Telecom operators run radio and switching equipment on −48 V DC and cannot let it drop when the mains fails. They need a 2U embedded DC power system: a rack unit that turns mains into −48 V, keeps a standby battery charged, lets it take over without a break, and cuts it off before deep discharge harms it. It sits among other equipment, so all wiring and service are from the front, and cooling air passes from front to rear. One person must be able to change a failed converter or control unit while the site runs.

Use is continuous, in dry rooms. Buyers compare prices, but a site visit costs them dearly, so this is a middle-priced product. We make 4,000 a year. We have sheet-metal work, machining, coating and electronic assembly, and regular suppliers of castings, mouldings, extrusions, stampings, springs, cable sets and electrical parts.

| Subject | Target or limit |
|---|---|
| Rack | 19-inch, 2U (88.9 mm); M6 holes 465.1 × 76.2 mm; 450 mm between posts |
| Depth behind rack face | 280 mm; 150 mm in shallow cabinets, where the unit may stand forward |
| Fixed parts ahead of rack face, normal mounting | 35 mm |
| Complete mass | 10 kg |
| Output | 80 A; 50 A with one converter failed |
| Mains | 230 V a phase, one or three phases with neutral; M6 ring lugs, barrels to 7.5 mm |
| Outgoing circuits, switched and protected | loads 10, 30, 40, 40 A; battery 80 A; cable to 16 mm² |
| Network | two RJ45 ports |
| Changing a unit | live, no tools, one hand; release under 10 N; grip stands 150 N |
| Other hand loads | 100 N on a switch; 60 N pull at a mains terminal |
| Air warming at full load | 20 K |
| Safety | IP20; test finger reaches no mains part, also with a unit removed |

---

## How many converters

80 A in all and 50 A after a failure can be met by two 50 A units or three of 30 A. Three give 90 A and 60 A, and put one unit on each phase. I buy sealed rectifiers, built to our bay and front.

- Each gives 53.5 V × 30 A = 1,605 W and loses 67 W, so it draws 1,672 / 230 = 7.3 A.
- On a single-phase feed the neutral carries 3 × 7.3 = 22 A. It gets 6 mm² wire; the phases get 2.5 mm².
- The loss is 200 W. Air warmed by 15 K must flow at 200 / (1.2 × 1,005 × 15) = 0.011 m³/s.

## Four bays in 2U

A rectifier case is 95.5 wide and 40.8 high. The chassis is 442 × 86.1 mm in 1 mm sheet, 84.1 high inside.

| Choice | Taken | Alternative, and why it loses |
|---|---|---|
| Bays | two by two | four abreast take 382 of 440 mm and leave 58 for all wiring; on edge, 95.5 does not fit into 84.1 |
| Upper support | ledges lanced from the bay walls | shelves are two more pieces of about 0.14 kg each |
| Mains block | on a part of the panel set back 10 mm | on the forward face its cover would stand 38 mm out; the limit is 35 |
| Cooling | a fan in each rectifier | a common fan takes space, and its failure stops all three |
| Battery switch | latching contactor | with this 200 ohm coil, holding power would be 48² / 200 = 11.5 W, and pulling the controller would drop the battery |
| Module lock | sliding bolt and handle | screws need a tool or many turns by hand |

Two cases and a 1 mm ledge leave 1.5 mm of height, 0.75 above each module. The fourth bay takes the controller.

One wall pressing serves all four bay sides, because its ledge lies at mid-height and it can be turned over. A pin at the left of each bay enters a slot in the module, 21 mm up for rectifiers and 30 for the controller. A wrong module stops with its card at least 5.6 mm short of the socket.

## Mains at one edge, DC beside it

The mains block is at the far left, with its cable entries facing left. Each pole is a brass bridge over a trapped M6 nut. A clear cover closes over the lugs; its entries narrow to 8 mm, enough for a 7.5 mm barrel and too narrow for the 12 mm shank of a test finger.

The forward panel is 189.5 mm wide. Five breakers sit above sixteen spring terminals. A terminal pole is rated 76 A, so the 80 A battery circuit needs at least two.

Modules plug into a backplane at y = 199, measured from the rack face. Behind it come 2 mm of board, 11 of power terminal, 2 of busbar, 30 of insulator and 1 of rear wall, which ends at 245.

## Carrying 90 A forward

Two copper bars, 18 × 2 mm, run from the backplane to the distribution side. Their full section is 36 mm². At a 6 mm hole 24 mm² remains, or 90 / 24 = 3.8 A/mm². The negative bar picks up the terminals of all four load breakers directly, which saves four cables.

The battery's negative pole passes its breaker, the contactor and a shunt to the same bar. It therefore floats on the output and takes the load without switching. The controller is to open the contactor at low voltage; that circuit isn't in the model yet.

## Letting go with one hand

An aluminium post stands at each side of a bay mouth and ties floor to lid. A sprung acetal bolt reaches 2.5 mm behind the right-hand post, or 2.2 with the module pushed fully aside. Sliding the knob 4 mm draws the bolt and frees the handle, which a spring throws forward through 90°. The open handle's flank holds the bolt 3.4 mm back, so the same hand can leave the knob and pull.

Checks at 150 N:

- **Bolt:** the controller tray's 1 mm edge backs it: 150 / (3.8 × 1) = 39 MPa, of about 65 for acetal.
- **Post:** for a lower module, 150 × 36.6 × 47.5 / 84.1 = 3,100 N·mm, about 70 of 170 MPa in the 4.6 × 8 section.
- **Handle:** the rim outside the finger hole narrows to 2.2 × 2 mm where the latch's pawl needs a notch. A point pull on a 16.5 mm span with fixed ends gives 150 × 16.5 / 8 / 1.61 = 190 MPa, above the lowest yield of DC01 (140). A spread pull gives a third of that. The handle is therefore cut from S355MC, which yields at 355 MPa or more, on the rectifiers too; the sheet costs a little more.

## Air through the modules

Each fan blows through its case, two slots in the backplane and the rear wall. The slots are 66 mm long, 7 high for the lower bays and 5 for the upper one. The wall has 360 holes of 4.8 mm, about 6,500 mm² open.

## Pieces and how they are made

| Piece | Material | Process | What it asks of the shape |
|---|---|---|---|
| Tray, lid, rear wall, panel | galvanised steel, 1 mm; panel 1.5 | turret punch, fold, powder coat | bend reliefs, drawn threads, earth contacts masked |
| Bay walls, 16,000 a year | galvanised steel, bare | progressive die | ledge, stops and lugs from one blank |
| Posts, 12,000 a year | 6063-T6 | extrude, saw, tap | constant section |
| Ears | 2 mm DC01 | laser, bend, powder coat | countersunk seats |
| Controller tray | 1 mm galvanised steel | laser, fold | windows cut flat |
| Bars and links | 2 mm copper | laser, tumble, bend, tin; coat the positive bar with epoxy powder | holes clear of bends; joints masked |
| AC contacts | 1.5 mm brass | stamp, bend, tin, stake | legs that pass the base |
| AC base; AC cover | glass-filled PBT; clear PC | injection mould | draft, even walls |
| Controller bezel; latch | PC-ABS; acetal | injection mould | draft; cross holes drilled |
| Handle | 2 mm S355MC | laser, tumble, blacken | flat profile |
| Keypad | silicone | compression mould | thin web |
| Film | PC | steel-rule die | plain outline |
| Boards | FR4 | etch, solder, press in power terminals | heavy copper on the power boards |
| Latch and handle springs | stainless 301 | coil | room for coil and hooks |

Bought parts are rectifiers, breakers, contactor, shunt, terminals, sockets, display, switches, insulators, lugs and fasteners.

## Building from the floor up

1. Press studs and standoffs into the tray; lay the film and fit the wire saddles.
2. Stand the keyed walls, plain walls and posts; screw on the backplane, then the terminal board.
3. Fit mains block and breakers to the panel, and the panel to the tray.
4. Add lugs and wires, bars, battery link, contactor and shunt.
5. Close rear wall and lid; fit ears, earth screw and mains cover.
6. Build the controller with its handle last, then slide in all modules.

## Check against the brief

| Target | Verdict |
|---|---|
| Rack | Met: 86.1 of 88.9 high, 446 of 450 wide behind the ears, holes 465.1 × 76.2 |
| Depth | Met: 245 of 280 mm; 129 of 150 with the ears on the rearmost of three hole groups |
| Ahead of rack face | Met: 28 of 35 mm at the mains cover; an open handle reaches 29.6 |
| Mass | Met: 8.5 of 10 kg |
| Output | Met by rating: 90 A for 80, and 60 A for 50 after a failure; heating of boards and joints to be tested |
| Mains connection | Three phases met: M6 poles, 8 mm entries for 7.5 mm barrels. Single-phase feed open: its line must reach three poles, and neither a link over their barriers nor room for one under the cover's ribs is in the model yet |
| Outgoing circuits | Met by rating, with the battery on two or more poles of 16 mm²; breaking capacity at the battery's fault current to be confirmed |
| Network | Met: double RJ45 |
| Changing a unit | No tools and one hand: met by layout; live exchange, and the release force, estimated at 3 N plus friction, to be tested |
| 150 N on the grip | Handle met by sum: 190 of 355 MPa at its rim under a point pull, to be tested; its pin's plastic ribs and the bezel's snaps are still to be worked out |
| 100 N on a switch, 60 N at a terminal | To be tested |
| Air warming | To be tested; 15 K needs 3.7 l/s from each fan, whose free flow is 9.4 |
| IP20 and test finger | To be tested; backplane slots are 7 mm at most, rear holes 4.8, card slots 2.3 |
| Battery | Takes over unswitched; 10 A left to charge it at full load; cut-off circuit and voltage, and the controller's drain after cut-off, to be worked out |
| Front access | Met by layout for wiring and modules, not for breakers, contactor and fuses: the unit must come out and be opened. The buyer must be asked if that will do |
| Continuous use | Not shown: fan life must come from the rectifier's maker |
| Middle price | Not costed; quotes are needed |

Trade-offs, not all closed:

- The neutral cable crosses in front of the lower left rack screw, so the unit is unwired before it is unbolted.
- The bars of opposite polarity pass 4 mm apart behind the backplane and rely on their insulators. Were both bare, a loose screw could bridge them and start a fire, so the positive bar wears 0.3 mm of flame-retardant epoxy from joint to joint. A sleeve would have to be worked round two bends and cut open at the insulator. The coat is masked only under the insulator, which hides the spot; the head of its screw stays 10.2 mm from the negative bar. The coat's insulation is to be tested, and the heating test must be made with it on.
- The upper rectifier has the smaller air slots; if its air warms by over 20 K, they must grow.
- The finger hole takes only a fingertip. Should a trial show that this can't draw a module off its socket, the hole must be enlarged.
- The right post's screw seat touches the tray's bend zone and is drilled after folding.

design.py (build123d, millimetres) builds the pieces and their assembly, and ends with product, the parts list, where each made piece names the folder of its shop programs. Its other words: bodies: what moves as one, the first standing still; joins: how the copies of a body hold; joints: a tree, each at 0 in the pose drawn; holds_by: the pair that keeps a setting, or hand, or load; stops: copies that meet at the end of a range; springs: their two ends; cables: drawn only; order: each copy with the way it comes from, and how far; show: about six seconds of the product at work; stands: false if it is held, hung or bolted down; mounted: what a wall, door or bench holds; limbs: a latch, tab or flap that bends as part of its piece; yearly: how many are made in a year; spec: the ratings, loads, sizes and flows of such a product; aside: pushed off its place meanwhile; tools: tool points with their payload. Part 1 of 3:

FILE: design.py
"""2U embedded -48 V DC power system: 4.8 kW from three plug-in rectifiers, with controller and distribution."""
from math import radians, tan

from build123d import *

LEFT, RIGHT, FRONT, BACK, DOWN, UP = (-1, 0, 0), (1, 0, 0), (0, -1, 0), (0, 1, 0), (0, 0, -1), (0, 0, 1)
MIN, MIDDLE, MAX, CUT = Align.MIN, Align.CENTER, Align.MAX, Mode.SUBTRACT
ABOVE, BELOW = (MIDDLE, MIDDLE, MIN), (MIDDLE, MIDDLE, MAX)

# Chassis; y = 0 is the face of the ears
WIDTH, HEIGHT, DEPTH = 442, 86.1, 255
SHEET, PANEL_SHEET, EAR_SHEET = 1, 1.5, 2
RELIEF = 1.5  # a slit at each end of a flange, also at the foot and head of the panel
GAP = 0.1
PANEL_LEFT, PANEL_RIGHT, PANEL_Y = -175.5, 14, -10
SIDE, MID, REAR, PANEL_BACK = WIDTH / 2, HEIGHT / 2, PANEL_Y + DEPTH, PANEL_Y + PANEL_SHEET
INSIDE = SIDE - SHEET
RACK_W, RACK_HOLES, RACK_SLOT = 482.6, (465.1, 76.2), (10.2, 7)  # rack 19, 2U
EAR_LEG, EAR_HOLES_Y, EAR_HOLES_Z, EAR_SETBACKS = 36, (12, 29), 33.5, (58, 116)
LID_TABS_Y, LID_TABS_X, LID_TAB_W, FLANGE, SCREW_IN = (50, 108, 200), (-160, -40, 40, 160), 20, 14, 8.5
SIDE_SCREWS_Z, PANEL_SCREWS_X, REAR_SCREWS_X = (28, 58), (-150, -81, 0), (-150, 0, 150)
PANEL_TONGUES_X, PANEL_TONGUE_W, PANEL_TABS_X, PANEL_TAB_W = (-136.5, -72, -30), 20, (-104, 0), 12
VENT_D, VENT_PITCH, VENT_COUNT, VENT_AT = 4.8, (6, 5.2), (30, 12), (115, 40)
COUNTERSINK = {3: (5.6, 0.7), 4: (7.3, 1.4)}  # across and deep, for undercut heads
COLLAR = {3: 1, 4: 1.1}  # height of a tapped collar
LOCK_WASHER = {4: (8, 4.3, 0.5), 5: (11, 5.3, 1.2), 6: (11.2, 6.1, 1.6)}  # outside, bore, and thickness when tight
PITCH = {3: 0.5, 4: 0.7, 5: 0.8, 6: 1}

# Bays and modules; a module's origin is under the middle of its case's front edge
MODULE_W, MODULE_H, MODULE_L, BEZEL_H, BEZEL_D = 95.5, 40.8, 208, 41.6, 12
BAY_X, BAY_PLAY, BAY_Z = (65.3, 166), 0.4, (SHEET, MID + SHEET / 2)
HALF, BAY_HALF = MODULE_W / 2, MODULE_W / 2 + BAY_PLAY
BAY_POST, POSTS_X = (4.6, 8), [BAY_X[0] + (i - 0.5) * (BAY_X[1] - BAY_X[0]) for i in range(3)]
POST_BEVEL, POST_R, POST_TAP, POST_DRILL = (0.7, 1.5), 0.4, 7, 9
LEDGE_Y, LEDGE_L, STOP, STOP_Z = (12, 164), 8, (10, 5), 12
WALL_TABS_Y, WALL_TAB_L, WALL_SLOT = (22, 120), 8, (1.4, 8.4)
PEG_D, PEG_L, PEG_Y, PEG_SLOT, RECTIFIER_PEG_Z, CONTROLLER_PEG_Z = 4.2, 6, 172, 6.4, 21, 30  # M3 clinch standoffs key the bays
CASE_END, CARD_END, BACKPLANE_Y = 187, MODULE_L - BEZEL_D, 199
LUG_W, LUG_L, LUG_Z, LUG_HOLE, FOOT_Y = 10, 11, 29, 6.5, 193
CARD_T, POWER_CARD_W, POWER_CARD_Z, SIGNAL_CARD_W = 1.6, 60, 9, 32
CARD_SLOT, SOCKET_RISE, LEAD_IN = 2.3, 0.25, 3.5  # a socket stands high, since its module can only float upward
WALL, DRAFT = 1.8, 1  # of mouldings
FACE_BACK = WALL - BEZEL_D

# Latch and handle
LATCH_Z, LATCH_H, LATCH_END, LATCH_SLOT, LATCH_STROKE = 36.6, 3.8, HALF - 2.2, (12.5, 4.2), 4
HANDLE_X, HANDLE_T, HANDLE_SLOT, HANDLE_SWING = HALF - 4.2, 2, 2.6, 90
BOLT_Y, BOLT_TIP, BOLT_RAMP, BOLT_SEAT = (BAY_POST[1] + 0.5, 14.5), HALF + 2.8, 30, 5.6  # it catches behind a post
PAWL_Y, PAWL_Z, PAWL_END = (-2.5, 0.5), 32, HALF - 1.8
PIN_D, PIN_L, PIN_BOSS, PIN_EAR, ROD_D, ROD_L, ROD_Y, ROD_END = 3, 7, 9, (7.5, 6.8), 2, 28, -5, HALF - 0.25
SPRING_D, SPRING_WIRE, SPRING_L, SPRING_X = 3.4, 0.3, 9, ROD_END - ROD_L + 2
PIVOT, RIM_R, TAIL_R, FINGER_HOLE, FINGER_HOLE_AT = (HANDLE_X, -4, 12), 22.3, 10, (16.5, 10), (-2.8, 24.3)
EYE, EYE_D, THROW_Y, THROW_D, THROW_WIRE, THROW_L, ANCHOR = (-8, 5.8), 2, -5.4, 4, 0.5, 38, (3, 2, 7)  # the handle's spring
HUB_X, BOLT_HELD = (SPRING_X + SPRING_L, HANDLE_X - HANDLE_SLOT / 2), PAWL_END - HANDLE_X + HANDLE_T / 2

# Rectifier face
GRILLE, GRILLE_Z, CELL_PITCH, CELL_AF, FAN_X, FAN_SIZE, FAN_L = (70, 33), 21.2, 5.75, 5.1, -2.5, 38, 28
LAMP, LAMP_X, RECTIFIER_LAMPS_Z, CONTROLLER_LAMPS_Z = (3.8, 1.8), -41.3, (14, 20.8, 27.6), (25, 32.3)

# Controller face and boards
DISPLAY, DISPLAY_AT, DISPLAY_RECESS = (35.5, 12.4), (-18.6, 28.8), (37, 16)
KEY, KEY_X, KEY_Z, KEY_PROUD = (6, 7.2), (5.7, 13), (24.6, 33), 1.5
SWITCH_H, KEY_ROOT, KEY_SWING, PART_GAP = 3.8, 9.1, 7, 0.3  # the gap lies between the display board's parts and what is before them
JACK, JACK_X, JACK_PORT_Z = (17, 24, 26), 32.1, 5.8
JACK_POSTS, JACK_TABS = ([(JACK_X + s * x, y) for s in (-1, 1)] for x, y in ((5.7, -6.3), (5, 11.9)))
JACK_POST_D, JACK_TAB_D = 3.2, 1.6
SIGNAL_BLOCK, SIGNAL_X, SIGNAL_PITCH = (14.9, 13, 9.4), (-32, -17, -2), 3.5
SENSOR_HEADER, SENSOR_X = (7.7, 9, 6.1), (9.6, 17.4)
TONGUE_Z, TONGUE_H, BARB_Y, BARB_H, BARB_PLAY = 25, 12, (11, 15), 8, 0.2
CONTROL_W, CONTROL_Y, CONTROL_Z = 81, (FACE_BACK + 0.4, CASE_END - 3), 4
CONTROL_HOLES = [(x, y) for x in (-36, 36) for y in (20, 170)]
DISPLAY_BOARD, DISPLAY_BOARD_AT, DISPLAY_BOARD_Y = (67.5, 23.5), (-11, 27.5), FACE_BACK + 5
DISPLAY_HOLES, DISPLAY_NOTCH, RIBBON_X, RIBBON_Y = [(-41.5, 19), (19.8, 24)], (18.5, 32.5), -20, 20
CONTROL_TOP = CONTROL_Z + CARD_T

# Breakers and DC terminals
BIG_AT, SMALL_AT = [(-136.5, 72), (-72, 72), (-72, 52.4)], [(-19, 71), (-19, 51)]
BIG_FRAME, BIG_ROCKER, BIG_SCREWS = (31.6, 19.2), (26, 15), 42.2
SMALL_BEZEL, SMALL_ROCKER = (39, 19.6), (24, 11)
BIG_CASE_W, SMALL_CASE, BIG_STUDS, SMALL_STUDS, STUD_Y, STUD_L = 63.5, (35, 16), 44, 24, 38, 10
ROCKER_AXLE, ROCKER_SWING = 2, 16
SLOT, SLOT_TOP, SLOT_PITCH = (32, 2), 62.5, 5.7
BLOCK, BLOCK_PITCH, POLE_PITCH, ENTRY_Z, TERMINALS_X, TERMINALS_Y = (41.8, 29, 30), 42.4, 10, 12.3, -81, -13
BLOCKS_X = [TERMINALS_X + (i - 1.5) * BLOCK_PITCH for i in range(4)]
POLES_X = [BLOCK[0] / 2 - (3.5 - i) * POLE_PITCH for i in range(4)]
HEAVY_T, TERMINAL_BOARD_W, TERMINAL_BOARD_Y, TERMINAL_BOARD_Z = 2, 184, (-8, 74), 6
TERMINAL_HOLES = [(TERMINALS_X + x, y) for x in (-87.5, 12, 87.5) for y in (22, 69)]
LOAD_PADS, SENSE_PADS = [(x, 50) for x in (-132.5, -118, -100, -83)], [(-142, 68), (-132.5, 68)]
POLE_PINS_Y, LEAD_HOLE, WIRE_HOLES = (7, 10, 13), 1.8, (4.4, 4.4, 5, 5)  # for 6 and 10 mm2
PRESS_D, PRESS_PINS = 1.5, [((i - 1.5) * 2.54, (j - 1.5) * 2.54) for i in range(4) for j in range(4)]  # of a power terminal
TERMINAL_TOP, FILM_T = TERMINAL_BOARD_Z + HEAVY_T, 0.5

# Backplane, busbars and battery path
BACKPLANE_X, BACKPLANE_Z, SURGE_TAB = (-3, 214), (3, 79), (-45, 35)
AIR_SLOT_W, AIR_WEB, LOW_SLOTS, HIGH_SLOTS = 66, 3, (29.5, 7), (69.5, 5)  # middle of a pair, and each slot's height
MAINS_AT, MAINS_PITCH, HEADER_AT, HEADER_PITCH = (5, 23), 7.5, (5, 58), 2.5
SOCKET_MAINS_X = (-28, -20, -12)  # earth, neutral and line pins of a power socket
BAR_T, BAR_W, BAR_HOLE, BUSH, INSULATOR_L = 2, 18, 6, (10, 11), 30
NEGATIVE_AT, NEGATIVE_X, RETURN_AT, RETURN_X = (92, 70), -20, (sum(BAY_X) / 2, 48), -13.5
INSULATORS = [(RETURN_X + 11, RETURN_AT[1]), (NEGATIVE_X + 11, NEGATIVE_AT[1])]
BATTERY_FOOT, RETURN_FOOT, BATTERY_LINK_W = (-153, 50), (-32, 65), 24
SHUNT_Y, SHUNT_Z, SHUNT_T, SHUNT_SPAN, CONTACTOR_SPAN, CONTACTOR_FEET = 112, 58, 3, 55, 26, 54
LUG_T, LUG_REACH, LUG_BARREL, HEAVY_BARREL, SENSE_PINS, FUSE = 1, 16, 3, 3.4, (1.6, 20), (3.6, 12)
BACKPLANE_BACK, FOOT_Z = BACKPLANE_Y + HEAVY_T, TERMINAL_TOP + BUSH[1]
BAR_Y = BACKPLANE_BACK + BUSH[1]
FEED_X = BIG_AT[0][0] + BIG_STUDS / 2
CONTACTOR_X, SHUNT_X = FEED_X + CONTACTOR_SPAN / 2, (FEED_X + CONTACTOR_SPAN, FEED_X + CONTACTOR_SPAN + SHUNT_SPAN)

# AC block, about its middle, and earth
AC_AT, AC_SIZE, AC_PITCH, AC_POLE_X, AC_POST_X = (-200, 37), (40, 73), 18, 0, 4
COVER_Y, COVER_RIM, HOOD_W, HOOD_Y, DECK_Y, BARRIER_Y, POST_Y = -28, -9, 11, -24.5, -12, -21, -23.5
ARCH_W, ARCH_Y, ENTRY_W, ENTRY_LIP = 12, -22.3, 8, 0.9
CONTACT_T, CONTACT_W, CONTACT_Y, TAIL_X, TAIL_W, TAIL_END, TAIL_HOLE = 1.5, 10, DECK_Y - 0.6, 11, 8, 14, 14
DECK_BACK, LEG_X, LEG_END, SLEEVE_END = DECK_Y + 2.5, -8, -5, -5.5
AC_SCREWS = [(-13, z) for z in (-AC_PITCH, AC_PITCH)]
AC_POLES_Z = [(1.5 - i) * AC_PITCH for i in range(4)]
EARTH_AT = (-199, 79.5)
EARTH_STUD, BOND_STUD, RETURN_STUD = (-200, 45), (-206, 45), (-40, 135)
SADDLES, SADDLE, SADDLE_REACH, SADDLE_T = [Pos(-189, 100), Pos(-60, 166) * Rot(Z=90)], (6, 24), 11, 2


def seat(x, y, z, out):
    """Where a fastener bears; its head looks along out."""
    return Plane((x, y, z), z_dir=out).location


def front(y):
    """Sketch plane seen from the front; extrusions come forward."""
    return Plane.XZ.offset(-y)


WALL_PLACES = [Location((x + s * BAY_HALF, 0, MID), (0, 90 - 90 * s, 0)) for x in BAY_X for s in (-1, 1)]
WALL_SCREWS_X = [x + s * (BAY_HALF - LUG_HOLE) for x in BAY_X for s in (-1, 1)]
WALL_SLOTS = [(x + s * (BAY_HALF + SHEET / 2), y) for x in BAY_X for s in (-1, 1) for y in WALL_TABS_Y]
BACKPLANE_HOLES = [(x, MID + z) for x in WALL_SCREWS_X for z in (-LUG_Z, LUG_Z)]
CONTACTOR_STUDS = [(CONTACTOR_X, SHUNT_Y + s * CONTACTOR_FEET / 2) for s in (-1, 1)]
SADDLE_STUDS = [tuple((place * Pos(X=-SADDLE_REACH)).position)[:2] for place in SADDLES]
RECTIFIERS = [Pos(BAY_X[0], 0, BAY_Z[0]), Pos(BAY_X[1], 0, BAY_Z[0]), Pos(BAY_X[1], 0, BAY_Z[1])]
CONTROLLER, AC_BLOCK = Pos(BAY_X[0], 0, BAY_Z[1]), Pos(AC_AT[0], 0, AC_AT[1])
PEGS = [CONTROLLER * Pos(Z=CONTROLLER_PEG_Z), *[place * Pos(Z=RECTIFIER_PEG_Z) for place in RECTIFIERS]]

WALL_SEATS = [place for s in (-1, 1) for place in (seat(-LUG_HOLE, FOOT_Y, s * (MID - SHEET), (0, 0, s)), seat(-LUG_HOLE, BACKPLANE_Y, s * LUG_Z, BACK))]
FOOT_SEATS = [seat(x, FOOT_Y, 0, DOWN) for x in WALL_SCREWS_X]
PANEL_FLOOR_SEATS = [seat(x, PANEL_Y + SCREW_IN, 0, DOWN) for x in PANEL_SCREWS_X]
PANEL_SIDE_SEATS = [seat(-SIDE, SCREW_IN, z, LEFT) for z in SIDE_SCREWS_Z]
PANEL_LID_SEATS = [seat(x, PANEL_Y + SCREW_IN, HEIGHT, UP) for x in PANEL_TABS_X]
POST_FLOOR_SEATS, POST_LID_SEATS = ([seat(x, BAY_POST[1] / 2, z, out) for x in POSTS_X] for z, out in ((0, DOWN), (HEIGHT, UP)))
REAR_FLOOR_SEATS = [seat(x, REAR - SCREW_IN, 0, DOWN) for x in REAR_SCREWS_X]
REAR_SIDE_SEATS = [seat(s * SIDE, REAR - SCREW_IN, z, (s, 0, 0)) for s in (-1, 1) for z in SIDE_SCREWS_Z]
LID_SIDE_SEATS = [seat(s * SIDE, y, HEIGHT - SCREW_IN, (s, 0, 0)) for s in (-1, 1) for y in LID_TABS_Y]
LID_REAR_SEATS = [seat(x, REAR, HEIGHT - SCREW_IN, BACK) for x in LID_TABS_X]
LID_TOP_SEATS = [seat(x, FOOT_Y, HEIGHT, UP) for x in WALL_SCREWS_X]
EAR_SEATS = [seat(s * (SIDE + EAR_SHEET), y, MID + z, (s, 0, 0)) for s in (-1, 1) for y in EAR_HOLES_Y for z in (-EAR_HOLES_Z, EAR_HOLES_Z)]
BREAKER_SEATS = [seat(x + s * BIG_SCREWS / 2, PANEL_Y, z, FRONT) for x, z in BIG_AT for s in (-1, 1)]
INSULATOR_SEATS = [seat(x, REAR, z, BACK) for x, z in INSULATORS]
EARTH_SEAT = seat(EARTH_AT[0], 0, EARTH_AT[1], FRONT)
BOND_SEAT = Plane((BOND_STUD[0], 0, BOND_STUD[1]), x_dir=LEFT, z_dir=BACK).location
PIN_HOLES = [(seat(HALF, ROD_Y, LATCH_Z, RIGHT), ROD_D, ROD_L), (seat(HALF, *PIVOT[1:], RIGHT), PIN_D, PIN_L + 1)]
WALL_LANCES = [(Plane((SHEET / 2, sum(LEDGE_Y) / 2, 0), x_dir=FRONT, z_dir=LEFT), LEDGE_Y[1] - LEDGE_Y[0], LEDGE_L),
               *[(Plane((SHEET / 2, CASE_END + SHEET / 2, z), x_dir=UP, z_dir=LEFT), *STOP) for z in (-STOP_Z, STOP_Z)]]
ANCHOR_SEAT = seat(HALF, THROW_Y + THROW_L + ANCHOR[1] / 2, EYE[1], RIGHT)


# Features that several pieces share

def block(xs, ys, zs, mode=Mode.ADD):
    with Locations((min(xs), min(ys), min(zs))):
        Box(*(max(v) - min(v) for v in (xs, ys, zs)), align=MIN, mode=mode)


def holes(seats, d, depth):
    with Locations(*seats):
        Cylinder(d / 2, depth, align=BELOW, mode=CUT)


def bent(plane, points, start, end, t=SHEET):
    """Strip of sheet whose middle runs through points, with an inside radius of one thickness."""
    with BuildPart() as strip:
        with BuildSketch(plane.offset(start)):
            with BuildLine():
                FilletPolyline(points, radius=1.5 * t)
            trace(line_width=t)
        extrude(amount=end - start, dir=plane.z_dir)
    return strip.part


def flange(corner, back, up, width, height, t=SHEET):
    """Edge flange with bend reliefs; corner is the middle of its outside edge."""
    plane, root = Plane(corner, x_dir=back, z_dir=Vector(back).cross(Vector(up))), 2 * t + 1
    with Locations(plane):
        Box(root, t, width + 2 * RELIEF, align=(MIN, MIN, MIDDLE), mode=CUT)
    add(bent(plane, [(root, t / 2), (t / 2, t / 2), (t / 2, height)], -width / 2, width / 2, t))


def countersinks(seats, d=3, t=SHEET):
    across, deep = COUNTERSINK[d]
    with Locations(*seats):
        CounterSinkHole(across / 2 - deep, across / 2, t, 90)


def collars(seats, d=3, under=SHEET, t=SHEET):
    """Tapped collars, drawn inward from a sheet that begins so far under the seats."""
    seats = [s * Pos(Z=-under) for s in seats]
    with Locations(*seats):
        Cylinder((d + t) / 2, t + COLLAR[d], align=BELOW)
    holes(seats, d, t + COLLAR[d])


def peg_slot(z):
    """In a module's left side, with its play under the bay's key pin"""
    block((-HALF, PEG_L - SHEET - HALF), (PEG_Y - PEG_D, CASE_END), (z - 0.4 - PEG_SLOT / 2, z - 0.4 + PEG_SLOT / 2), CUT)


def cross_recess(top, d):
    with Locations((0, 0, top)):
        for turn in (0, 90):
            Box(0.9 * d, 0.22 * d, 0.35 * d, rotation=(0, 0, turn), align=BELOW, mode=CUT)


# Chassis

def make_tray(drilled=True):
    with BuildPart() as tray:
        x = SIDE - SHEET / 2
        add(bent(Plane.XZ, [(-x, HEIGHT), (-x, SHEET / 2), (x, SHEET / 2), (x, HEIGHT)], -REAR, 0))
        block((PANEL_LEFT, PANEL_RIGHT), (PANEL_Y, 0), (0, SHEET))
        with BuildSketch():
            with Locations(*WALL_SLOTS):
                Rectangle(*WALL_SLOT)
            with Locations(*TERMINAL_HOLES):
                Circle(4.2 / 2)  # M3 clinch standoffs
            with Locations(*CONTACTOR_STUDS, EARTH_STUD, *SADDLE_STUDS):
                Circle(4 / 2)  # M4 clinch studs
            with Locations(RETURN_STUD):
                Circle(5 / 2)  # M5 clinch stud
        extrude(amount=SHEET, mode=CUT)
        countersinks(FOOT_SEATS + PANEL_FLOOR_SEATS + PANEL_SIDE_SEATS + REAR_FLOOR_SEATS + REAR_SIDE_SEATS + LID_SIDE_SEATS)
        countersinks(POST_FLOOR_SEATS if drilled else POST_FLOOR_SEATS[:2])
        collars([Pos(Y=y) * s for s in EAR_SEATS for y in (0, *EAR_SETBACKS)], 4, EAR_SHEET)
    return tray.part


def make_lid():
    with BuildPart() as lid:
        x, end = INSIDE - GAP, REAR - SHEET - GAP
        with BuildSketch(Plane.XY.offset(HEIGHT - SHEET)):
            Polygon((-x, 0), (PANEL_LEFT, 0), (PANEL_LEFT, PANEL_Y), (PANEL_RIGHT, PANEL_Y), (PANEL_RIGHT, 0), (x, 0), (x, end), (-x, end), align=None)
            with Locations(*WALL_SLOTS):
                Rectangle(*WALL_SLOT, mode=CUT)
            with Locations(*[(x, PANEL_Y) for x in PANEL_TONGUES_X]):
                Rectangle(PANEL_TONGUE_W + 1, 2 * (PANEL_SHEET + 0.3), mode=CUT)  # the panel's tongues bear here
        extrude(amount=SHEET)
        for side in (-1, 1):
            for y in LID_TABS_Y:
                flange((side * INSIDE, y, HEIGHT), (-side, 0, 0), DOWN, LID_TAB_W, FLANGE)
        for x in LID_TABS_X:
            flange((x, REAR - SHEET, HEIGHT), FRONT, DOWN, LID_TAB_W, FLANGE)
        collars(LID_SIDE_SEATS + LID_REAR_SEATS)
        countersinks(LID_TOP_SEATS + PANEL_LID_SEATS + POST_LID_SEATS)
    return lid.part


def vent_holes():
    (px, pz), (nx, nz) = VENT_PITCH, VENT_COUNT
    return [(VENT_AT[0] + (i - (nx - 1) / 2 + j % 2 / 2) * px, VENT_AT[1] + (j - (nz - 1) / 2) * pz) for i in range(nx) for j in range(nz)]

def make_rear_wall():
    with BuildPart() as wall:
        with BuildSketch(front(REAR)):
            with Locations((0, SHEET)):
                Rectangle(2 * (INSIDE - GAP), HEIGHT - SHEET, align=(MIDDLE, MIN))
            with Locations(*vent_holes()):
                Circle(VENT_D / 2, mode=CUT)
        extrude(amount=SHEET)
        flange((0, REAR, SHEET), UP, FRONT, 2 * (INSIDE - RELIEF), FLANGE)
        for side in (-1, 1):
            flange((side * INSIDE, REAR, MID), (-side, 0, 0), FRONT, 50, FLANGE)
        collars(REAR_FLOOR_SEATS + REAR_SIDE_SEATS)
        countersinks(LID_REAR_SEATS + INSULATOR_SEATS)
    return wall.part

def make_panel():
    t = PANEL_SHEET
    with BuildPart() as panel:
        left, right, face = PANEL_LEFT + t / 2, PANEL_RIGHT - t / 2, PANEL_Y + t / 2
        add(bent(Plane.XY, [(SHEET - INSIDE, t / 2), (left, t / 2), (left, face), (right, face), (right, -GAP)], SHEET + GAP, HEIGHT - SHEET - GAP, t))
        with Locations(*[(x, PANEL_Y, HEIGHT) for x in PANEL_TONGUES_X]):
            Box(PANEL_TONGUE_W, t, 2 * SHEET, align=(MIDDLE, MIN, MAX))
        flange((TERMINALS_X, PANEL_Y, SHEET), UP, BACK, TERMINAL_BOARD_W - 8, FLANGE, t)
        flange((-INSIDE, 0, MID), RIGHT, BACK, 50, FLANGE, t)
        for x in PANEL_TABS_X:
            flange((x, PANEL_Y, HEIGHT - SHEET), DOWN, BACK, PANEL_TAB_W, FLANGE, t)
        with BuildSketch(front(PANEL_BACK)):
            with Locations(*BIG_AT):
                Rectangle(BIG_FRAME[0] + 0.4, BIG_FRAME[1] + 0.4)
            with Locations(*SMALL_AT):
                Rectangle(SMALL_CASE[0] + 0.4, SMALL_CASE[1] + 0.4)
            with Locations(*[(BIG_AT[0][0], SLOT_TOP - i * SLOT_PITCH) for i in range(4)]):
                SlotOverall(*SLOT)
            with Locations((TERMINALS_X, TERMINAL_TOP + BLOCK[2] / 2)):
                Rectangle(4 * BLOCK_PITCH + 0.4, BLOCK[2] + 0.8)
        extrude(amount=t, mode=CUT)
        holes([AC_BLOCK * seat(TAIL_X, 0, z, FRONT) for z in AC_POLES_Z], TAIL_HOLE, t)
        holes([AC_BLOCK * seat(x, 0, z, FRONT) for x, z in AC_SCREWS], 3.2, t)
        countersinks(BREAKER_SEATS, t=t)
        collars(PANEL_FLOOR_SEATS + PANEL_SIDE_SEATS + PANEL_LID_SEATS, t=t)
        holes([EARTH_SEAT], 6.6, t)  # M6 weld nut behind
        holes([BOND_SEAT * Pos(Z=t)], 4, t)  # M4 clinch stud
    return panel.part


def make_ear():
    t = EAR_SHEET
    with BuildPart() as ear:
        add(bent(Plane.XY, [(RACK_W / 2, t / 2), (SIDE + t / 2, t / 2), (SIDE + t / 2, EAR_LEG)], -MID, MID, t))
        fillet(ear.edges().filter_by(Axis.Y).group_by(Axis.X)[-1], 5)
        fillet(ear.edges().filter_by(Axis.X).group_by(Axis.Y)[-1], 2)
        with BuildSketch(front(t)):
            with Locations(*[(RACK_HOLES[0] / 2, s * RACK_HOLES[1] / 2) for s in (-1, 1)]):
                SlotOverall(*RACK_SLOT)
        extrude(amount=t, mode=CUT)
        countersinks([Pos(Z=-MID) * s for s in EAR_SEATS[4:]], 4, t)
    return ear.part


def make_partition():
    """Side of a bay, which lies toward -x; turned upside down it is a bay's left side."""
    top, start, seat_l = MID - SHEET, BAY_POST[1] + GAP, BOLT_Y[1] + 1
    with BuildPart() as wall:
        with BuildSketch(Plane.YZ) as outline:
            with Locations((start, 0)):
                Rectangle(FOOT_Y + LUG_W / 2 - start, 2 * (top - GAP), align=(MIN, MIDDLE))
            with Locations(*[(y, 0) for y in WALL_TABS_Y]):
                Rectangle(WALL_TAB_L, HEIGHT)
            chamfer([corner for corner in outline.vertices() if abs(corner.Y) > top], 0.6)
            for z, h in zip(BAY_Z, (BOLT_SEAT, 2 * BOLT_SEAT)):
                with Locations((0, z + LATCH_Z - BOLT_SEAT / 2 - MID)):
                    Rectangle(seat_l, h, align=MIN, mode=CUT)  # room for a bolt
            with Locations(*[(PEG_Y, MID - peg.position.Z) for peg in PEGS]):
                Circle(PEG_D / 2, mode=CUT)
            with Locations((FOOT_Y + LUG_W / 2, 0)):
                Rectangle(6, 40, mode=CUT)  # room for the backplane's pins
        extrude(amount=SHEET)
        for s in (-1, 1):
            flange((SHEET, FOOT_Y, s * top), (0, 0, -s), LEFT, LUG_W, LUG_L + SHEET)
            flange((SHEET, BACKPLANE_Y, s * LUG_Z), FRONT, LEFT, LUG_W, LUG_L + SHEET)
        collars(WALL_SEATS, under=0)
        for root, w, l in WALL_LANCES:
            with Locations(root):
                Box(w, l, SHEET, align=(MIDDLE, MIN, MIDDLE), mode=CUT)
                Box(w, SHEET, l, align=ABOVE)
    return wall.part


def post_corners():
    (x, y), (across, along) = (size / 2 for size in BAY_POST), POST_BEVEL
    return [(x, y), (-x, y), (-x, along - y), (across - x, -y), (x - across, -y), (x, along - y)]


def make_post():
    """Ties floor and lid together at the mouth of the bays, leads the modules in and holds their bolts."""
    length = HEIGHT - 2 * SHEET
    with BuildPart() as post:
        with BuildSketch() as section:
            Polygon(*post_corners(), align=None)
            fillet(section.vertices(), POST_R)
        extrude(amount=length)
        for d, depth in ((3, POST_TAP), (2.5, POST_DRILL)):
            holes([seat(0, 0, 0, DOWN), seat(0, 0, length, UP)], d, depth)
    return post.part


def make_film():
    with BuildPart() as film:
        with BuildSketch():
            with Locations((TERMINALS_X, PANEL_Y + FLANGE + 1)):
                RectangleRounded(TERMINAL_BOARD_W + 2, 73, 3, align=(MIDDLE, MIN))
            with Locations(*TERMINAL_HOLES):
                Circle(3, mode=CUT)
        extrude(amount=FILM_T)
    return film.part


# AC input

def make_ac_base():
    w, h = (size - 2 * WALL - 0.4 for size in AC_SIZE)
    poles, tails, legs = ([(x, z) for z in AC_POLES_Z] for x in (AC_POLE_X, TAIL_X, LEG_X))
    with BuildPart() as base:
        with BuildSketch(front(DECK_Y)):
            RectangleRounded(w, h, 2)
        extrude(amount=DECK_Y, taper=DRAFT)
        with BuildSketch(front(0)):
            RectangleRounded(w - 4, h - 4, 1)
        extrude(amount=-DECK_BACK, taper=DRAFT, mode=CUT)
        with BuildSketch(front(DECK_BACK)):
            with Locations(*poles):
                RegularPolygon(6.7, 6, major_radius=False)
        extrude(amount=-6.3, taper=DRAFT)
        with BuildSketch(front(DECK_BACK)):
            with Locations(*AC_SCREWS):
                RectangleRounded(7.6, 6.4, 1.5)
        extrude(amount=DECK_BACK, taper=DRAFT)
        with BuildSketch(front(DECK_Y)):
            with GridLocations(0, AC_PITCH, 1, 3):
                Rectangle(w - 1, WALL)  # barriers between the poles
        extrude(amount=DECK_Y - BARRIER_Y, taper=DRAFT)
        with BuildSketch(front(DECK_Y)):
            with Locations((AC_POST_X, 0)):
                Circle(3.7)
        extrude(amount=DECK_Y - POST_Y, taper=DRAFT)
        with BuildSketch(front(DECK_Y)):
            with Locations(*poles):
                RegularPolygon(5.2, 6, major_radius=False)  # traps for ISO 4032 M6
        extrude(amount=DECK_Y - CONTACT_Y - 5.2, taper=DRAFT, mode=CUT)
        holes([seat(x, DECK_Y, z, FRONT) for x, z in poles], 7, 7)
        with BuildSketch(front(DECK_BACK)):
            with Locations(*tails):
                Rectangle(CONTACT_T + 3.6, TAIL_W + 3)
        extrude(amount=DECK_BACK - SLEEVE_END, taper=DRAFT)
        with BuildSketch(front(DECK_Y)):
            with Locations(*tails, *legs):
                Rectangle(CONTACT_T + 0.6, TAIL_W + 0.3)
        extrude(amount=DECK_Y, mode=CUT)
        with BuildSketch(front(0)), Locations(*AC_SCREWS):
            Circle(2.4 / 2)
        extrude(amount=9, taper=DRAFT / 2, mode=CUT)
        with BuildSketch(front(POST_Y)), Locations((AC_POST_X, 0)):
            Circle(3.5 / 2)  # M2.5 insert
        extrude(amount=POST_Y - DECK_Y, taper=DRAFT / 2, mode=CUT)
    return base.part


def cover_form(wall=0):
    """The AC cover's outside, or its hollow when drawn in by the wall."""
    w, h = (size - 2 * wall for size in AC_SIZE)
    with BuildPart() as form:
        with BuildSketch(front(COVER_RIM)):
            RectangleRounded(w, h, 2.5 - wall)
        extrude(amount=COVER_RIM - COVER_Y - wall, taper=DRAFT)
        with BuildSketch(Plane.XY):
            step = HOOD_W - AC_SIZE[0] / 2 + wall
            Polygon((-w, HOOD_Y + wall), (-w, COVER_Y), (step + 1, COVER_Y), (step, HOOD_Y + wall), align=None)
        extrude(amount=h, both=True, mode=CUT)
        with BuildSketch(front(COVER_Y)):
            with Locations((AC_POST_X, 0)):
                Circle(3.8 + wall)  # well for the screw's head
        extrude(amount=COVER_Y - POST_Y + WALL - wall, taper=DRAFT, mode=CUT)
    return form.part


def arches(w):
    """Four arches through the AC cover's left wall, open at its rim."""
    with BuildPart() as openings:
        with BuildSketch(Plane.YZ.offset(-AC_SIZE[0] / 2)) as outlines:
            with Locations(*[(0, z) for z in AC_POLES_Z]):
                Polygon((COVER_RIM, -w / 2 - 0.2), (COVER_RIM, w / 2 + 0.2), (ARCH_Y, w / 2), (ARCH_Y, -w / 2), align=None)
            fillet(outlines.vertices().group_by(Axis.X)[0], w / 2 - 0.2)
        extrude(amount=WALL + 1)
    return openings.part


def make_ac_cover():
    with BuildPart() as cover:
        add(cover_form(WALL))
        with BuildSketch(front(COVER_Y)):
            with GridLocations(0, AC_PITCH, 1, 3):
                Rectangle(AC_SIZE[0], 1.5)  # ribs that carry the barriers on
        extrude(amount=COVER_Y - BARRIER_Y + 0.3, taper=DRAFT, mode=CUT)
        with BuildSketch(front(POST_Y)):
            with Locations((AC_POST_X, 0)):
                Circle(4)  # room for the base's post
        extrude(amount=POST_Y - BARRIER_Y, taper=-DRAFT)
        hollow = cover.part
        add(cover_form(), mode=Mode.REPLACE)
        add(hollow, mode=CUT)
        add(arches(ARCH_W) & cover_form(ENTRY_LIP), mode=CUT)
        add(arches(ENTRY_W), mode=CUT)  # cable entries; their lips stop a finger 4 short of the contacts
        holes([seat(AC_POST_X, POST_Y, 0, BACK)], 2.8, WALL)
    return cover.part


def make_ac_contact(staked=True):
    """A bridge over the pole's nut; both legs are staked behind the deck"""
    t = CONTACT_T
    with BuildPart() as contact:
        add(bent(Plane.XY, [(LEG_X, LEG_END), (LEG_X, CONTACT_Y - t / 2), (TAIL_X, CONTACT_Y - t / 2), (TAIL_X, TAIL_END)], -TAIL_W / 2, TAIL_W / 2, t))
        with BuildSketch(front(CONTACT_Y)):
            with Locations((AC_POLE_X, 0)):
                RectangleRounded(11, CONTACT_W, 1)
        extrude(amount=t)
        holes([seat(AC_POLE_X, CONTACT_Y, 0, BACK)], 6.4, t)
        holes([seat(TAIL_X + t / 2, TAIL_END - 3.5, 0, RIGHT)], 3.5, t)  # solder eye
        for x, y in ((LEG_X, DECK_BACK), (TAIL_X, SLEEVE_END)) if staked else ():
            with BuildSketch(Plane.YZ.offset(x)), Locations((y, 0)):
                Trapezoid(TAIL_W + 1.8, 1.2, 50, rotation=-90, align=(MIDDLE, MIN))
            extrude(amount=t / 2, both=True)
    return contact.part


# Busbars

def stud_seats(places, span, side):
    return [seat(x + side * span / 2, STUD_Y, z, FRONT) for x, z in places]


def make_negative_bar():
    x, z, t, half = *NEGATIVE_AT, BAR_T, BAR_W / 2
    tip = BIG_AT[1][0] + BIG_STUDS / 2 - 8
    with BuildPart() as bar:
        add(bent(Plane.XY, [(x + half, BAR_Y + t / 2), (NEGATIVE_X, BAR_Y + t / 2), (NEGATIVE_X, STUD_Y + t / 2), (tip, STUD_Y + t / 2)], z - half, z + half, t))
        block((tip, NEGATIVE_X - 5), (STUD_Y, STUD_Y + t), (SMALL_AT[1][1] - 7, z))
        add(bent(Plane.XZ, [(NEGATIVE_X, z), (NEGATIVE_X, SHUNT_Z - t / 2), (SHUNT_X[1] - half, SHUNT_Z - t / 2)], -SHUNT_Y - half, half - SHUNT_Y, t))
        holes([seat(x, BAR_Y, z, FRONT), *stud_seats(BIG_AT[1:], BIG_STUDS, 1), *stud_seats(SMALL_AT, SMALL_STUDS, -1)], BAR_HOLE, t)
        holes([seat(INSULATORS[1][0], BAR_Y, z, FRONT)], 3.4, t)
        holes([seat(SHUNT_X[1], SHUNT_Y, SHUNT_Z, UP)], 6.4, t)  # M5 clinch nut
    return bar.part


def make_return_bar():
    x, z, t, half = *RETURN_AT, BAR_T, BAR_W / 2
    foot_x, foot_y = RETURN_FOOT
    with BuildPart() as bar:
        add(bent(Plane.XY, [(x + half, BAR_Y + t / 2), (RETURN_X, BAR_Y + t / 2), (RETURN_X, foot_y - half)], z - half, z + half, t))
        add(bent(Plane.XZ, [(RETURN_X, z), (RETURN_X, FOOT_Z + t / 2), (foot_x - half, FOOT_Z + t / 2)], -foot_y - half, half - foot_y, t))
        holes([seat(x, BAR_Y, z, FRONT), seat(foot_x, foot_y, FOOT_Z, DOWN)], BAR_HOLE, t)
        holes([seat(INSULATORS[0][0], BAR_Y, z, FRONT)], 3.4, t)
    return bar.part


def link(stud_side, x, y, z, width):
    """Angle of copper from a stud of the battery breaker down to a screw at x, y, z."""
    t = BAR_T
    with BuildPart() as angle:
        add(bent(Plane.YZ, [(STUD_Y + t / 2, BIG_AT[0][1] + 8), (STUD_Y + t / 2, z + t / 2), (y + 8, z + t / 2)], x - width / 2, x + width / 2, t))
        holes([*stud_seats(BIG_AT[:1], BIG_STUDS, stud_side), seat(x, y, z, DOWN)], BAR_HOLE, t)
    return angle.part


def make_battery_link():
    return link(-1, *BATTERY_FOOT, FOOT_Z, BATTERY_LINK_W)


def make_contactor_link():
    return link(1, FEED_X, SHUNT_Y, SHUNT_Z, BAR_W)


# Bare boards, parts side up

def make_terminal_board():
    with BuildPart() as board:
        with BuildSketch():
            with Locations((TERMINALS_X, sum(TERMINAL_BOARD_Y) / 2)):
                RectangleRounded(TERMINAL_BOARD_W, TERMINAL_BOARD_Y[1] - TERMINAL_BOARD_Y[0], 2)
            with Locations(*TERMINAL_HOLES):
                Circle(1.6, mode=CUT)
            with Locations(*[(x + pole, y) for x in BLOCKS_X for pole in POLES_X for y in POLE_PINS_Y]):
                Circle(LEAD_HOLE / 2, mode=CUT)
            for pad, hole in zip(LOAD_PADS, WIRE_HOLES):
                with Locations(pad):
                    Circle(hole / 2, mode=CUT)
            with Locations(BATTERY_FOOT, RETURN_FOOT), Locations(*PRESS_PINS):
                Circle(PRESS_D / 2, mode=CUT)
        extrude(amount=HEAVY_T)
    return board.part


def make_backplane():
    (left, right), (low, high), (tab_x, tab_z) = BACKPLANE_X, BACKPLANE_Z, SURGE_TAB
    with BuildPart() as board:
        with BuildSketch() as outline:
            Polygon((tab_x, low), (right, low), (right, high), (left, high), (left, tab_z), (tab_x, tab_z), align=None)
            fillet(outline.vertices(), 2)
            for bay, (z, h) in zip(RECTIFIERS, (LOW_SLOTS, LOW_SLOTS, HIGH_SLOTS)):
                with Locations((bay.position.X, z)), GridLocations(0, h + AIR_WEB, 1, 2):
                    SlotOverall(AIR_SLOT_W, h, mode=CUT)  # air passes, a finger doesn't
            with Locations(RETURN_AT, NEGATIVE_AT), Locations(*PRESS_PINS):
                Circle(PRESS_D / 2, mode=CUT)
            with Locations(*BACKPLANE_HOLES):
                Circle(1.6, mode=CUT)
            with Locations(*[(bay.position.X + x, bay.position.Z + POWER_CARD_Z + SOCKET_RISE) for bay in RECTIFIERS for x in SOCKET_MAINS_X]):
                Circle(LEAD_HOLE / 2, mode=CUT)
            with Locations(MAINS_AT), GridLocations(0, MAINS_PITCH, 1, 5):
                Circle(LEAD_HOLE / 2, mode=CUT)
        extrude(amount=HEAVY_T)
    return board.part


def make_controller_board():
    with BuildPart() as board:
        with BuildSketch() as outline:
            for width, end in ((CONTROL_W, CONTROL_Y[1]), (SIGNAL_CARD_W, CARD_END)):
                with Locations((0, CONTROL_Y[0])):
                    Rectangle(width, end - CONTROL_Y[0], align=(MIDDLE, MIN))
            fillet(outline.vertices(), 1)
            with Locations(*CONTROL_HOLES):
                Circle(1.6, mode=CUT)
            with Locations(*JACK_POSTS):
                Circle(JACK_POST_D / 2, mode=CUT)
            with Locations(*JACK_TABS):
                Circle(JACK_TAB_D / 2, mode=CUT)
        extrude(amount=CARD_T)
    return board.part

def make_display_board():
    with BuildPart() as board:
        with BuildSketch() as outline:
            with Locations(DISPLAY_BOARD_AT):
                Rectangle(*DISPLAY_BOARD)
            with Locations(DISPLAY_NOTCH):
                Rectangle(*DISPLAY_BOARD, align=MIN, mode=CUT)  # room for the latch's spring
            fillet(outline.vertices(), 1)
            with Locations(*DISPLAY_HOLES):
                Circle(1.2, mode=CUT)
        extrude(amount=CARD_T)
    return board.part

# Controller

def make_controller_tray():
    """Its ear takes the handle's pin and its notch backs the bolt, so that a pull stays in the steel."""
    x, end, y = HALF - SHEET / 2, CONTROL_Y[1], CASE_END - SHEET / 2
    with BuildPart() as tray:
        add(bent(Plane.XZ, [(-x, MODULE_H), (-x, SHEET / 2), (x, SHEET / 2), (x, MODULE_H)], -end, 0))
        add(bent(Plane.YZ, [(end, SHEET / 2), (y, SHEET / 2), (y, 14)], SIGNAL_CARD_W / 2 + 4, HALF - 2.5))  # leads in, and meets the stop
        mirror(about=Plane.YZ)
        block((HALF - SHEET, HALF), (-PIN_EAR[0], 0), (PIVOT[2] - PIN_EAR[1] / 2, PIVOT[2] + PIN_EAR[1] / 2))
        holes([seat(HALF, *PIVOT[1:], RIGHT)], PIN_D + 0.1, SHEET)
        block((-HALF, HALF), (BARB_Y[0] - BARB_PLAY, BARB_Y[1] + 1), (TONGUE_Z - BARB_H / 2 - BARB_PLAY, TONGUE_Z + BARB_H / 2 + BARB_PLAY), CUT)
        block((0, HALF), (0, BOLT_Y[1] + 0.2), (LATCH_Z - BOLT_SEAT / 2, MODULE_H), CUT)
        peg_slot(CONTROLLER_PEG_Z)
        holes([ANCHOR_SEAT], ANCHOR[0], SHEET)
        holes([seat(x, y, 0, DOWN) for x, y in CONTROL_HOLES], 4.2, SHEET)  # M3 clinch standoffs
    return tray.part


def bezel_shell():
    """Every module's front: a shell with the slots and ribs of its latch and handle."""
    with BuildPart() as shell:
        with BuildSketch(front(0)):
            RectangleRounded(MODULE_W, BEZEL_H, 1.2, align=(MIDDLE, MIN))
        extrude(amount=BEZEL_D, taper=DRAFT)
        chamfer(shell.edges().group_by(Axis.Y)[0], 0.4)
        with BuildSketch(front(0)):
            with Locations((0, BEZEL_H / 2)):
                RectangleRounded(MODULE_W - 3, BEZEL_H - 3, 0.6)
        extrude(amount=-FACE_BACK, taper=DRAFT, mode=CUT)
        with BuildSketch(front(FACE_BACK)):
            with Locations((SPRING_X, BEZEL_H - 0.8)):
                Rectangle(1.5, 7.2, align=MAX)
            with Locations((HUB_X[1], PIVOT[2])):
                Rectangle(1.3, PIN_BOSS, align=(MAX, MIDDLE))
            with Locations((HUB_X[1] + HANDLE_SLOT, PIVOT[2])):
                Rectangle(2, PIN_BOSS, align=(MIN, MIDDLE))
        extrude(amount=FACE_BACK, taper=DRAFT / 2)
        with BuildSketch(front(FACE_BACK)), Locations((HUB_X[1], 0.8)):
            Rectangle(1.3, PIVOT[2] - 4, align=(MAX, MIN))  # ties the pin's rib to the floor
        extrude(amount=FACE_BACK - THROW_Y + 0.3, taper=DRAFT / 2)
        with BuildSketch(front(FACE_BACK)), Locations((LATCH_END + GAP, BEZEL_H - 0.8)):
            Rectangle(1.2, 7.2, align=(MIN, MAX))  # boss for the rod
        extrude(amount=FACE_BACK - PAWL_Y[0] + 0.3, taper=DRAFT / 2)
        with BuildSketch(front(FACE_BACK)):
            with Locations((LATCH_END, LATCH_Z)):
                Rectangle(*LATCH_SLOT, align=(MAX, MIDDLE))
            with Locations((HANDLE_X, WALL)):
                Rectangle(HANDLE_SLOT, LATCH_Z - WALL, align=(MIDDLE, MIN))
        extrude(amount=WALL, mode=CUT)
    return shell.part


def key_outlines(play=0):
    with BuildSketch() as keys:
        with Locations((KEY_X[0], sum(KEY_Z) / 2)):
            RectangleRounded(KEY[0] + play, KEY[1] + KEY_Z[1] - KEY_Z[0] + play, 1.2)
        with Locations(*[(KEY_X[1], z) for z in KEY_Z]):
            RectangleRounded(KEY[0] + play, KEY[1] + play, 1.2)
    return keys.sketch


def make_controller_bezel(drilled=True):
    with BuildPart() as bezel:
        add(bezel_shell())
        inner = HALF - SHEET
        with BuildSketch(front(FACE_BACK)):
            with Locations((inner, TONGUE_Z)):
                Rectangle(1.8, TONGUE_H, align=(MAX, MIDDLE))
            mirror(about=Plane.YZ)
        extrude(amount=FACE_BACK - BARB_Y[1], taper=DRAFT / 2)
        with BuildSketch(Plane.XY.offset(TONGUE_Z)):
            Polygon((inner - 1, BARB_Y[0]), (inner + 0.6, BARB_Y[0]), (inner + 0.6, BARB_Y[0] + 1), (inner - 0.4, BARB_Y[1]), (inner - 1, BARB_Y[1]), align=None)
            mirror(about=Plane.YZ)
        extrude(amount=BARB_H / 2, both=True)
        with BuildSketch(front(FACE_BACK)):
            with Locations(*DISPLAY_HOLES):
                Circle(2.3)
        extrude(amount=FACE_BACK - DISPLAY_BOARD_Y, taper=DRAFT)
        holes([seat(x, DISPLAY_BOARD_Y, z, BACK) for x, z in DISPLAY_HOLES], 1.7, 5.5)
        with BuildSketch(front(FACE_BACK)):
            add(key_outlines(0.3))
            with Locations(DISPLAY_AT):
                Rectangle(*DISPLAY)
            with Locations(*[(LAMP_X, z) for z in CONTROLLER_LAMPS_Z]):
                SlotOverall(*LAMP)
            for (w, _, h), xs in ((JACK, [JACK_X]), (SIGNAL_BLOCK, SIGNAL_X), (SENSOR_HEADER, SENSOR_X)):
                with Locations(*[(x, CONTROL_TOP + h / 2) for x in xs]):
                    Rectangle(w + 0.6, h + 0.6)
        extrude(amount=WALL, mode=CUT)
        with BuildSketch(front(-BEZEL_D)):
            with Locations(DISPLAY_AT):
                Rectangle(*DISPLAY_RECESS)
        extrude(amount=-0.7, taper=20, mode=CUT)
        with BuildSketch(front(0)), Locations((inner - 0.2, PIVOT[2])):
            Rectangle(3, PIN_EAR[1] + 0.5, align=(MIN, MIDDLE))  # takes the tray's ear
        extrude(amount=PIN_EAR[0] + 0.3, taper=DRAFT, mode=CUT)
        for place, d, depth in PIN_HOLES if drilled else []:
            holes([place], d, depth)
    return bezel.part


def make_keypad():
    x, z, key_back = sum(KEY_X) / 2, sum(KEY_Z) / 2, DISPLAY_BOARD_Y - SWITCH_H - PART_GAP
    with BuildPart() as keypad:
        with BuildSketch(front(FACE_BACK)):
            with Locations((x, z)):
                Rectangle(15.6, 20.6)
        extrude(amount=FACE_BACK - DISPLAY_BOARD_Y)
        block((x - 8, x + 8), (FACE_BACK + 0.6, DISPLAY_BOARD_Y), (z - KEY_ROOT, z + KEY_ROOT), CUT)  # leaves a web on two rails
        with BuildSketch(front(key_back)):
            add(key_outlines())
        extrude(amount=BEZEL_D + KEY_PROUD + key_back)
        fillet(keypad.edges().group_by(Axis.Y)[0], 0.5)
        with Locations((KEY_X[0], -BEZEL_D - KEY_PROUD, z)):
            Box(KEY[0], 1, 1, rotation=(45, 0, 0), mode=CUT)  # parts the up key from the down key
    return keypad.part


def make_latch(drilled=True):
    """Knob, hub, pawl and bolt in one. The pawl keeps the handle shut; on the flank of the open handle it keeps the bolt drawn."""
    knob, proud, (left, right), (near, far) = LATCH_END - LATCH_SLOT[0] + LATCH_STROKE, -BEZEL_D - 0.8, HUB_X, BOLT_Y
    ramp, under = (BOLT_TIP - HALF) / tan(radians(BOLT_RAMP)), LATCH_Z - LATCH_H / 2
    with BuildPart() as latch:
        with BuildSketch(Plane.XY.offset(LATCH_Z)):
            Polygon((knob, proud), (knob + 1, proud), (knob + 1.5, proud - 1.2), (knob + 5, proud - 1.2), (knob + 5.5, proud), (LATCH_END, proud),
                    (LATCH_END, FACE_BACK - 0.3), (right, FACE_BACK - 0.3), (right, PAWL_Y[0]), (PAWL_END, PAWL_Y[0]),
                    (PAWL_END, near), (BOLT_TIP, near), (BOLT_TIP, far - ramp), (HALF, far), (right - 3, far),
                    (left, PAWL_Y[0]), (left, FACE_BACK + 0.2), (knob, FACE_BACK + 0.2), align=None)
        extrude(amount=LATCH_H / 2, both=True)
        with BuildSketch(Plane.XY.offset(under)), Locations((PAWL_END, PAWL_Y[0])):
            Rectangle(7, PAWL_Y[1] - PAWL_Y[0], align=(MAX, MIN))
        extrude(amount=PAWL_Z - under, taper=DRAFT)
        if drilled:
            holes([seat(right, ROD_Y, LATCH_Z, RIGHT)], ROD_D + 0.2, right - left)
    return latch.part


def make_handle():
    """A quadrant with a finger hole. Its horn shuts against the latch's rod; its spring throws it onto the foot of its slot."""
    _, y, z = PIVOT
    face, horn, notch, top, heel = -BEZEL_D, ROD_Y - ROD_D / 2, PAWL_Y[1] + 0.2, z + RIM_R, z - 3.5
    proud, shoulder, side = y - z + WALL, z + y - FACE_BACK, Plane.YZ.offset(HANDLE_X)
    with BuildPart() as handle:
        with BuildSketch(side):
            Polygon((face, heel), (notch, heel), (notch, PAWL_Z - 0.5), (horn, PAWL_Z - 0.5), (horn, LATCH_Z + 1), (horn - 2.5, LATCH_Z + 1),
                    (horn - 2.5, top), (proud, top), (proud, shoulder), (face, shoulder - 3), align=None)
        for r, corner, size, quarter in ((RIM_R, (notch, heel), top, MIN), (TAIL_R, (THROW_Y, heel), THROW_Y - face, MAX)):
            with BuildSketch(side):
                with Locations((y, z)):
                    Circle(r)
                with Locations(corner):
                    Rectangle(size, size, align=quarter, mode=Mode.INTERSECT)
        extrude(amount=HANDLE_T / 2, both=True)
        fillet(handle.edges().filter_by(Axis.X), 0.5)
        with BuildSketch(side):
            with Locations((y, z)):
                Circle(PIN_D / 2 + 0.1)
            with Locations(EYE):
                Circle(EYE_D / 2)
            with Locations(FINGER_HOLE_AT):
                SlotOverall(*FINGER_HOLE)
        extrude(amount=HANDLE_T / 2, both=True, mode=CUT)
    return handle.part


def make_latch_spring():
    return make_ring(SPRING_D, SPRING_D - 2 * SPRING_WIRE, SPRING_L)


def make_handle_spring():
    return make_ring(THROW_D, THROW_D - 2 * THROW_WIRE, THROW_L)


# Bought: the rectifier, a closed unit; its circuit, fan motor and the springs of latch and handle are not drawn

def make_rectifier_case():
    end = CASE_END - LEAD_IN - 0.5
    with BuildPart() as case:
        with BuildSketch(front(0)):
            RectangleRounded(MODULE_W, MODULE_H, 2, align=(MIDDLE, MIN))
        extrude(amount=LEAD_IN - CASE_END)
        extrude(case.faces().sort_by(Axis.Y)[-1], amount=LEAD_IN, taper=27)
        block((SHEET - HALF, HALF - SHEET), (0, end), (SHEET, MODULE_H - SHEET), CUT)
        block((SHEET - HALF, HALF - SHEET), (FAN_L + 12, end), (SHEET, 13))  # the converter, under the air's way
        block((SHEET - HALF, PEG_L - HALF), (PEG_Y - PEG_D - SHEET, end), (SHEET, RECTIFIER_PEG_Z + PEG_D))
        peg_slot(RECTIFIER_PEG_Z)
        block((0, HALF), (0, BOLT_Y[1] + 0.2), (LATCH_Z - LATCH_SLOT[1] / 2, LATCH_Z + LATCH_SLOT[1] / 2), CUT)
        with BuildSketch(front(CASE_END)):
            with Locations((0, 26)), GridLocations(5.5, 0, 15, 1):
                Rectangle(4.5, 24)
        extrude(amount=CASE_END - end, mode=CUT)
    return case.part


def make_rectifier_card():
    with BuildPart() as card:
        block((-POWER_CARD_W / 2, POWER_CARD_W / 2), (CASE_END, CARD_END), (POWER_CARD_Z - CARD_T / 2, POWER_CARD_Z + CARD_T / 2))
        chamfer(card.edges().group_by(Axis.Y)[-1], 0.5)
    return card.part


def make_rectifier_bezel():
    with BuildPart() as bezel:
        add(bezel_shell())
        with BuildSketch(front(-BEZEL_D)):
            with Locations((0, GRILLE_Z)):
                SlotOverall(*GRILLE)
        extrude(amount=-1, taper=20, mode=CUT)
        with BuildSketch(front(FACE_BACK)):
            with Locations((0, GRILLE_Z)):
                with HexLocations(CELL_PITCH / 2, 15, 7):
                    RegularPolygon(CELL_AF / 2, 6, major_radius=False)
                SlotOverall(GRILLE[0] - 1.2, GRILLE[1] - 1.2, mode=Mode.INTERSECT)
            with Locations(*[(LAMP_X, z) for z in RECTIFIER_LAMPS_Z]):
                SlotOverall(*LAMP)
        extrude(amount=WALL, mode=CUT)
        block((SHEET - HALF, HALF - SHEET), (0, 1), (SHEET, MODULE_H - SHEET))  # baffle round the fan
        block((HUB_X[0] - LATCH_STROKE, HALF), (0, 1), (PAWL_Z - 0.2, LATCH_Z + LATCH_SLOT[1] / 2), CUT)
        block((HUB_X[1], HUB_X[1] + HANDLE_SLOT), (0, 1), (WALL, LATCH_Z), CUT)
        with Locations(seat(FAN_X, 0, MODULE_H / 2, BACK)):
            Box(FAN_SIZE, FAN_SIZE, FAN_L, align=ABOVE)
            Cylinder(FAN_SIZE / 2 - 0.8, FAN_L, align=ABOVE, mode=CUT)
            Cylinder(1.5, FAN_L, align=ABOVE)
        with Locations(seat(FAN_X, FAN_L, MODULE_H / 2, BACK)):
            Cylinder(9, 10, align=BELOW)
            for turn in (0, 90):
                Box(FAN_SIZE, 1.5, 4, rotation=(0, 0, turn), align=BELOW)
        for place, d, depth in PIN_HOLES:
            with Locations(place * Pos(Z=-0.5)):
                Cylinder(d / 2, depth - 1.5, align=BELOW)
    return bezel.part


def make_rectifier_fan():
    with BuildPart() as fan:
        with Locations((0, 0, 8)), PolarLocations(13, 7):
            Box(11, 15, 1, rotation=(50, 0, 0))
        Cylinder(FAN_SIZE / 2 - 1.3, 17, align=ABOVE, mode=Mode.INTERSECT)
        Cylinder(10, 16.9, align=ABOVE)
        Cylinder(1.55, 17, align=ABOVE, mode=CUT)
    return fan.part


def make_lamp(heights=(0,), gap=0):
    """One lens, or several on a bar, in the face of a bezel."""
    with BuildPart() as lamp:
        with BuildSketch(front(FACE_BACK + gap)):
            with Locations(*[(LAMP_X, z) for z in heights]):
                SlotOverall(LAMP[0] - 0.2 - gap, LAMP[1] - 0.2 - gap)
        extrude(amount=WALL - 0.3 + gap)
        block((LAMP_X - 2.1, LAMP_X + 2.1), (FACE_BACK + gap, DISPLAY_BOARD_Y), (heights[0] - 1.2, heights[-1] + 1.2))
    return lamp.part
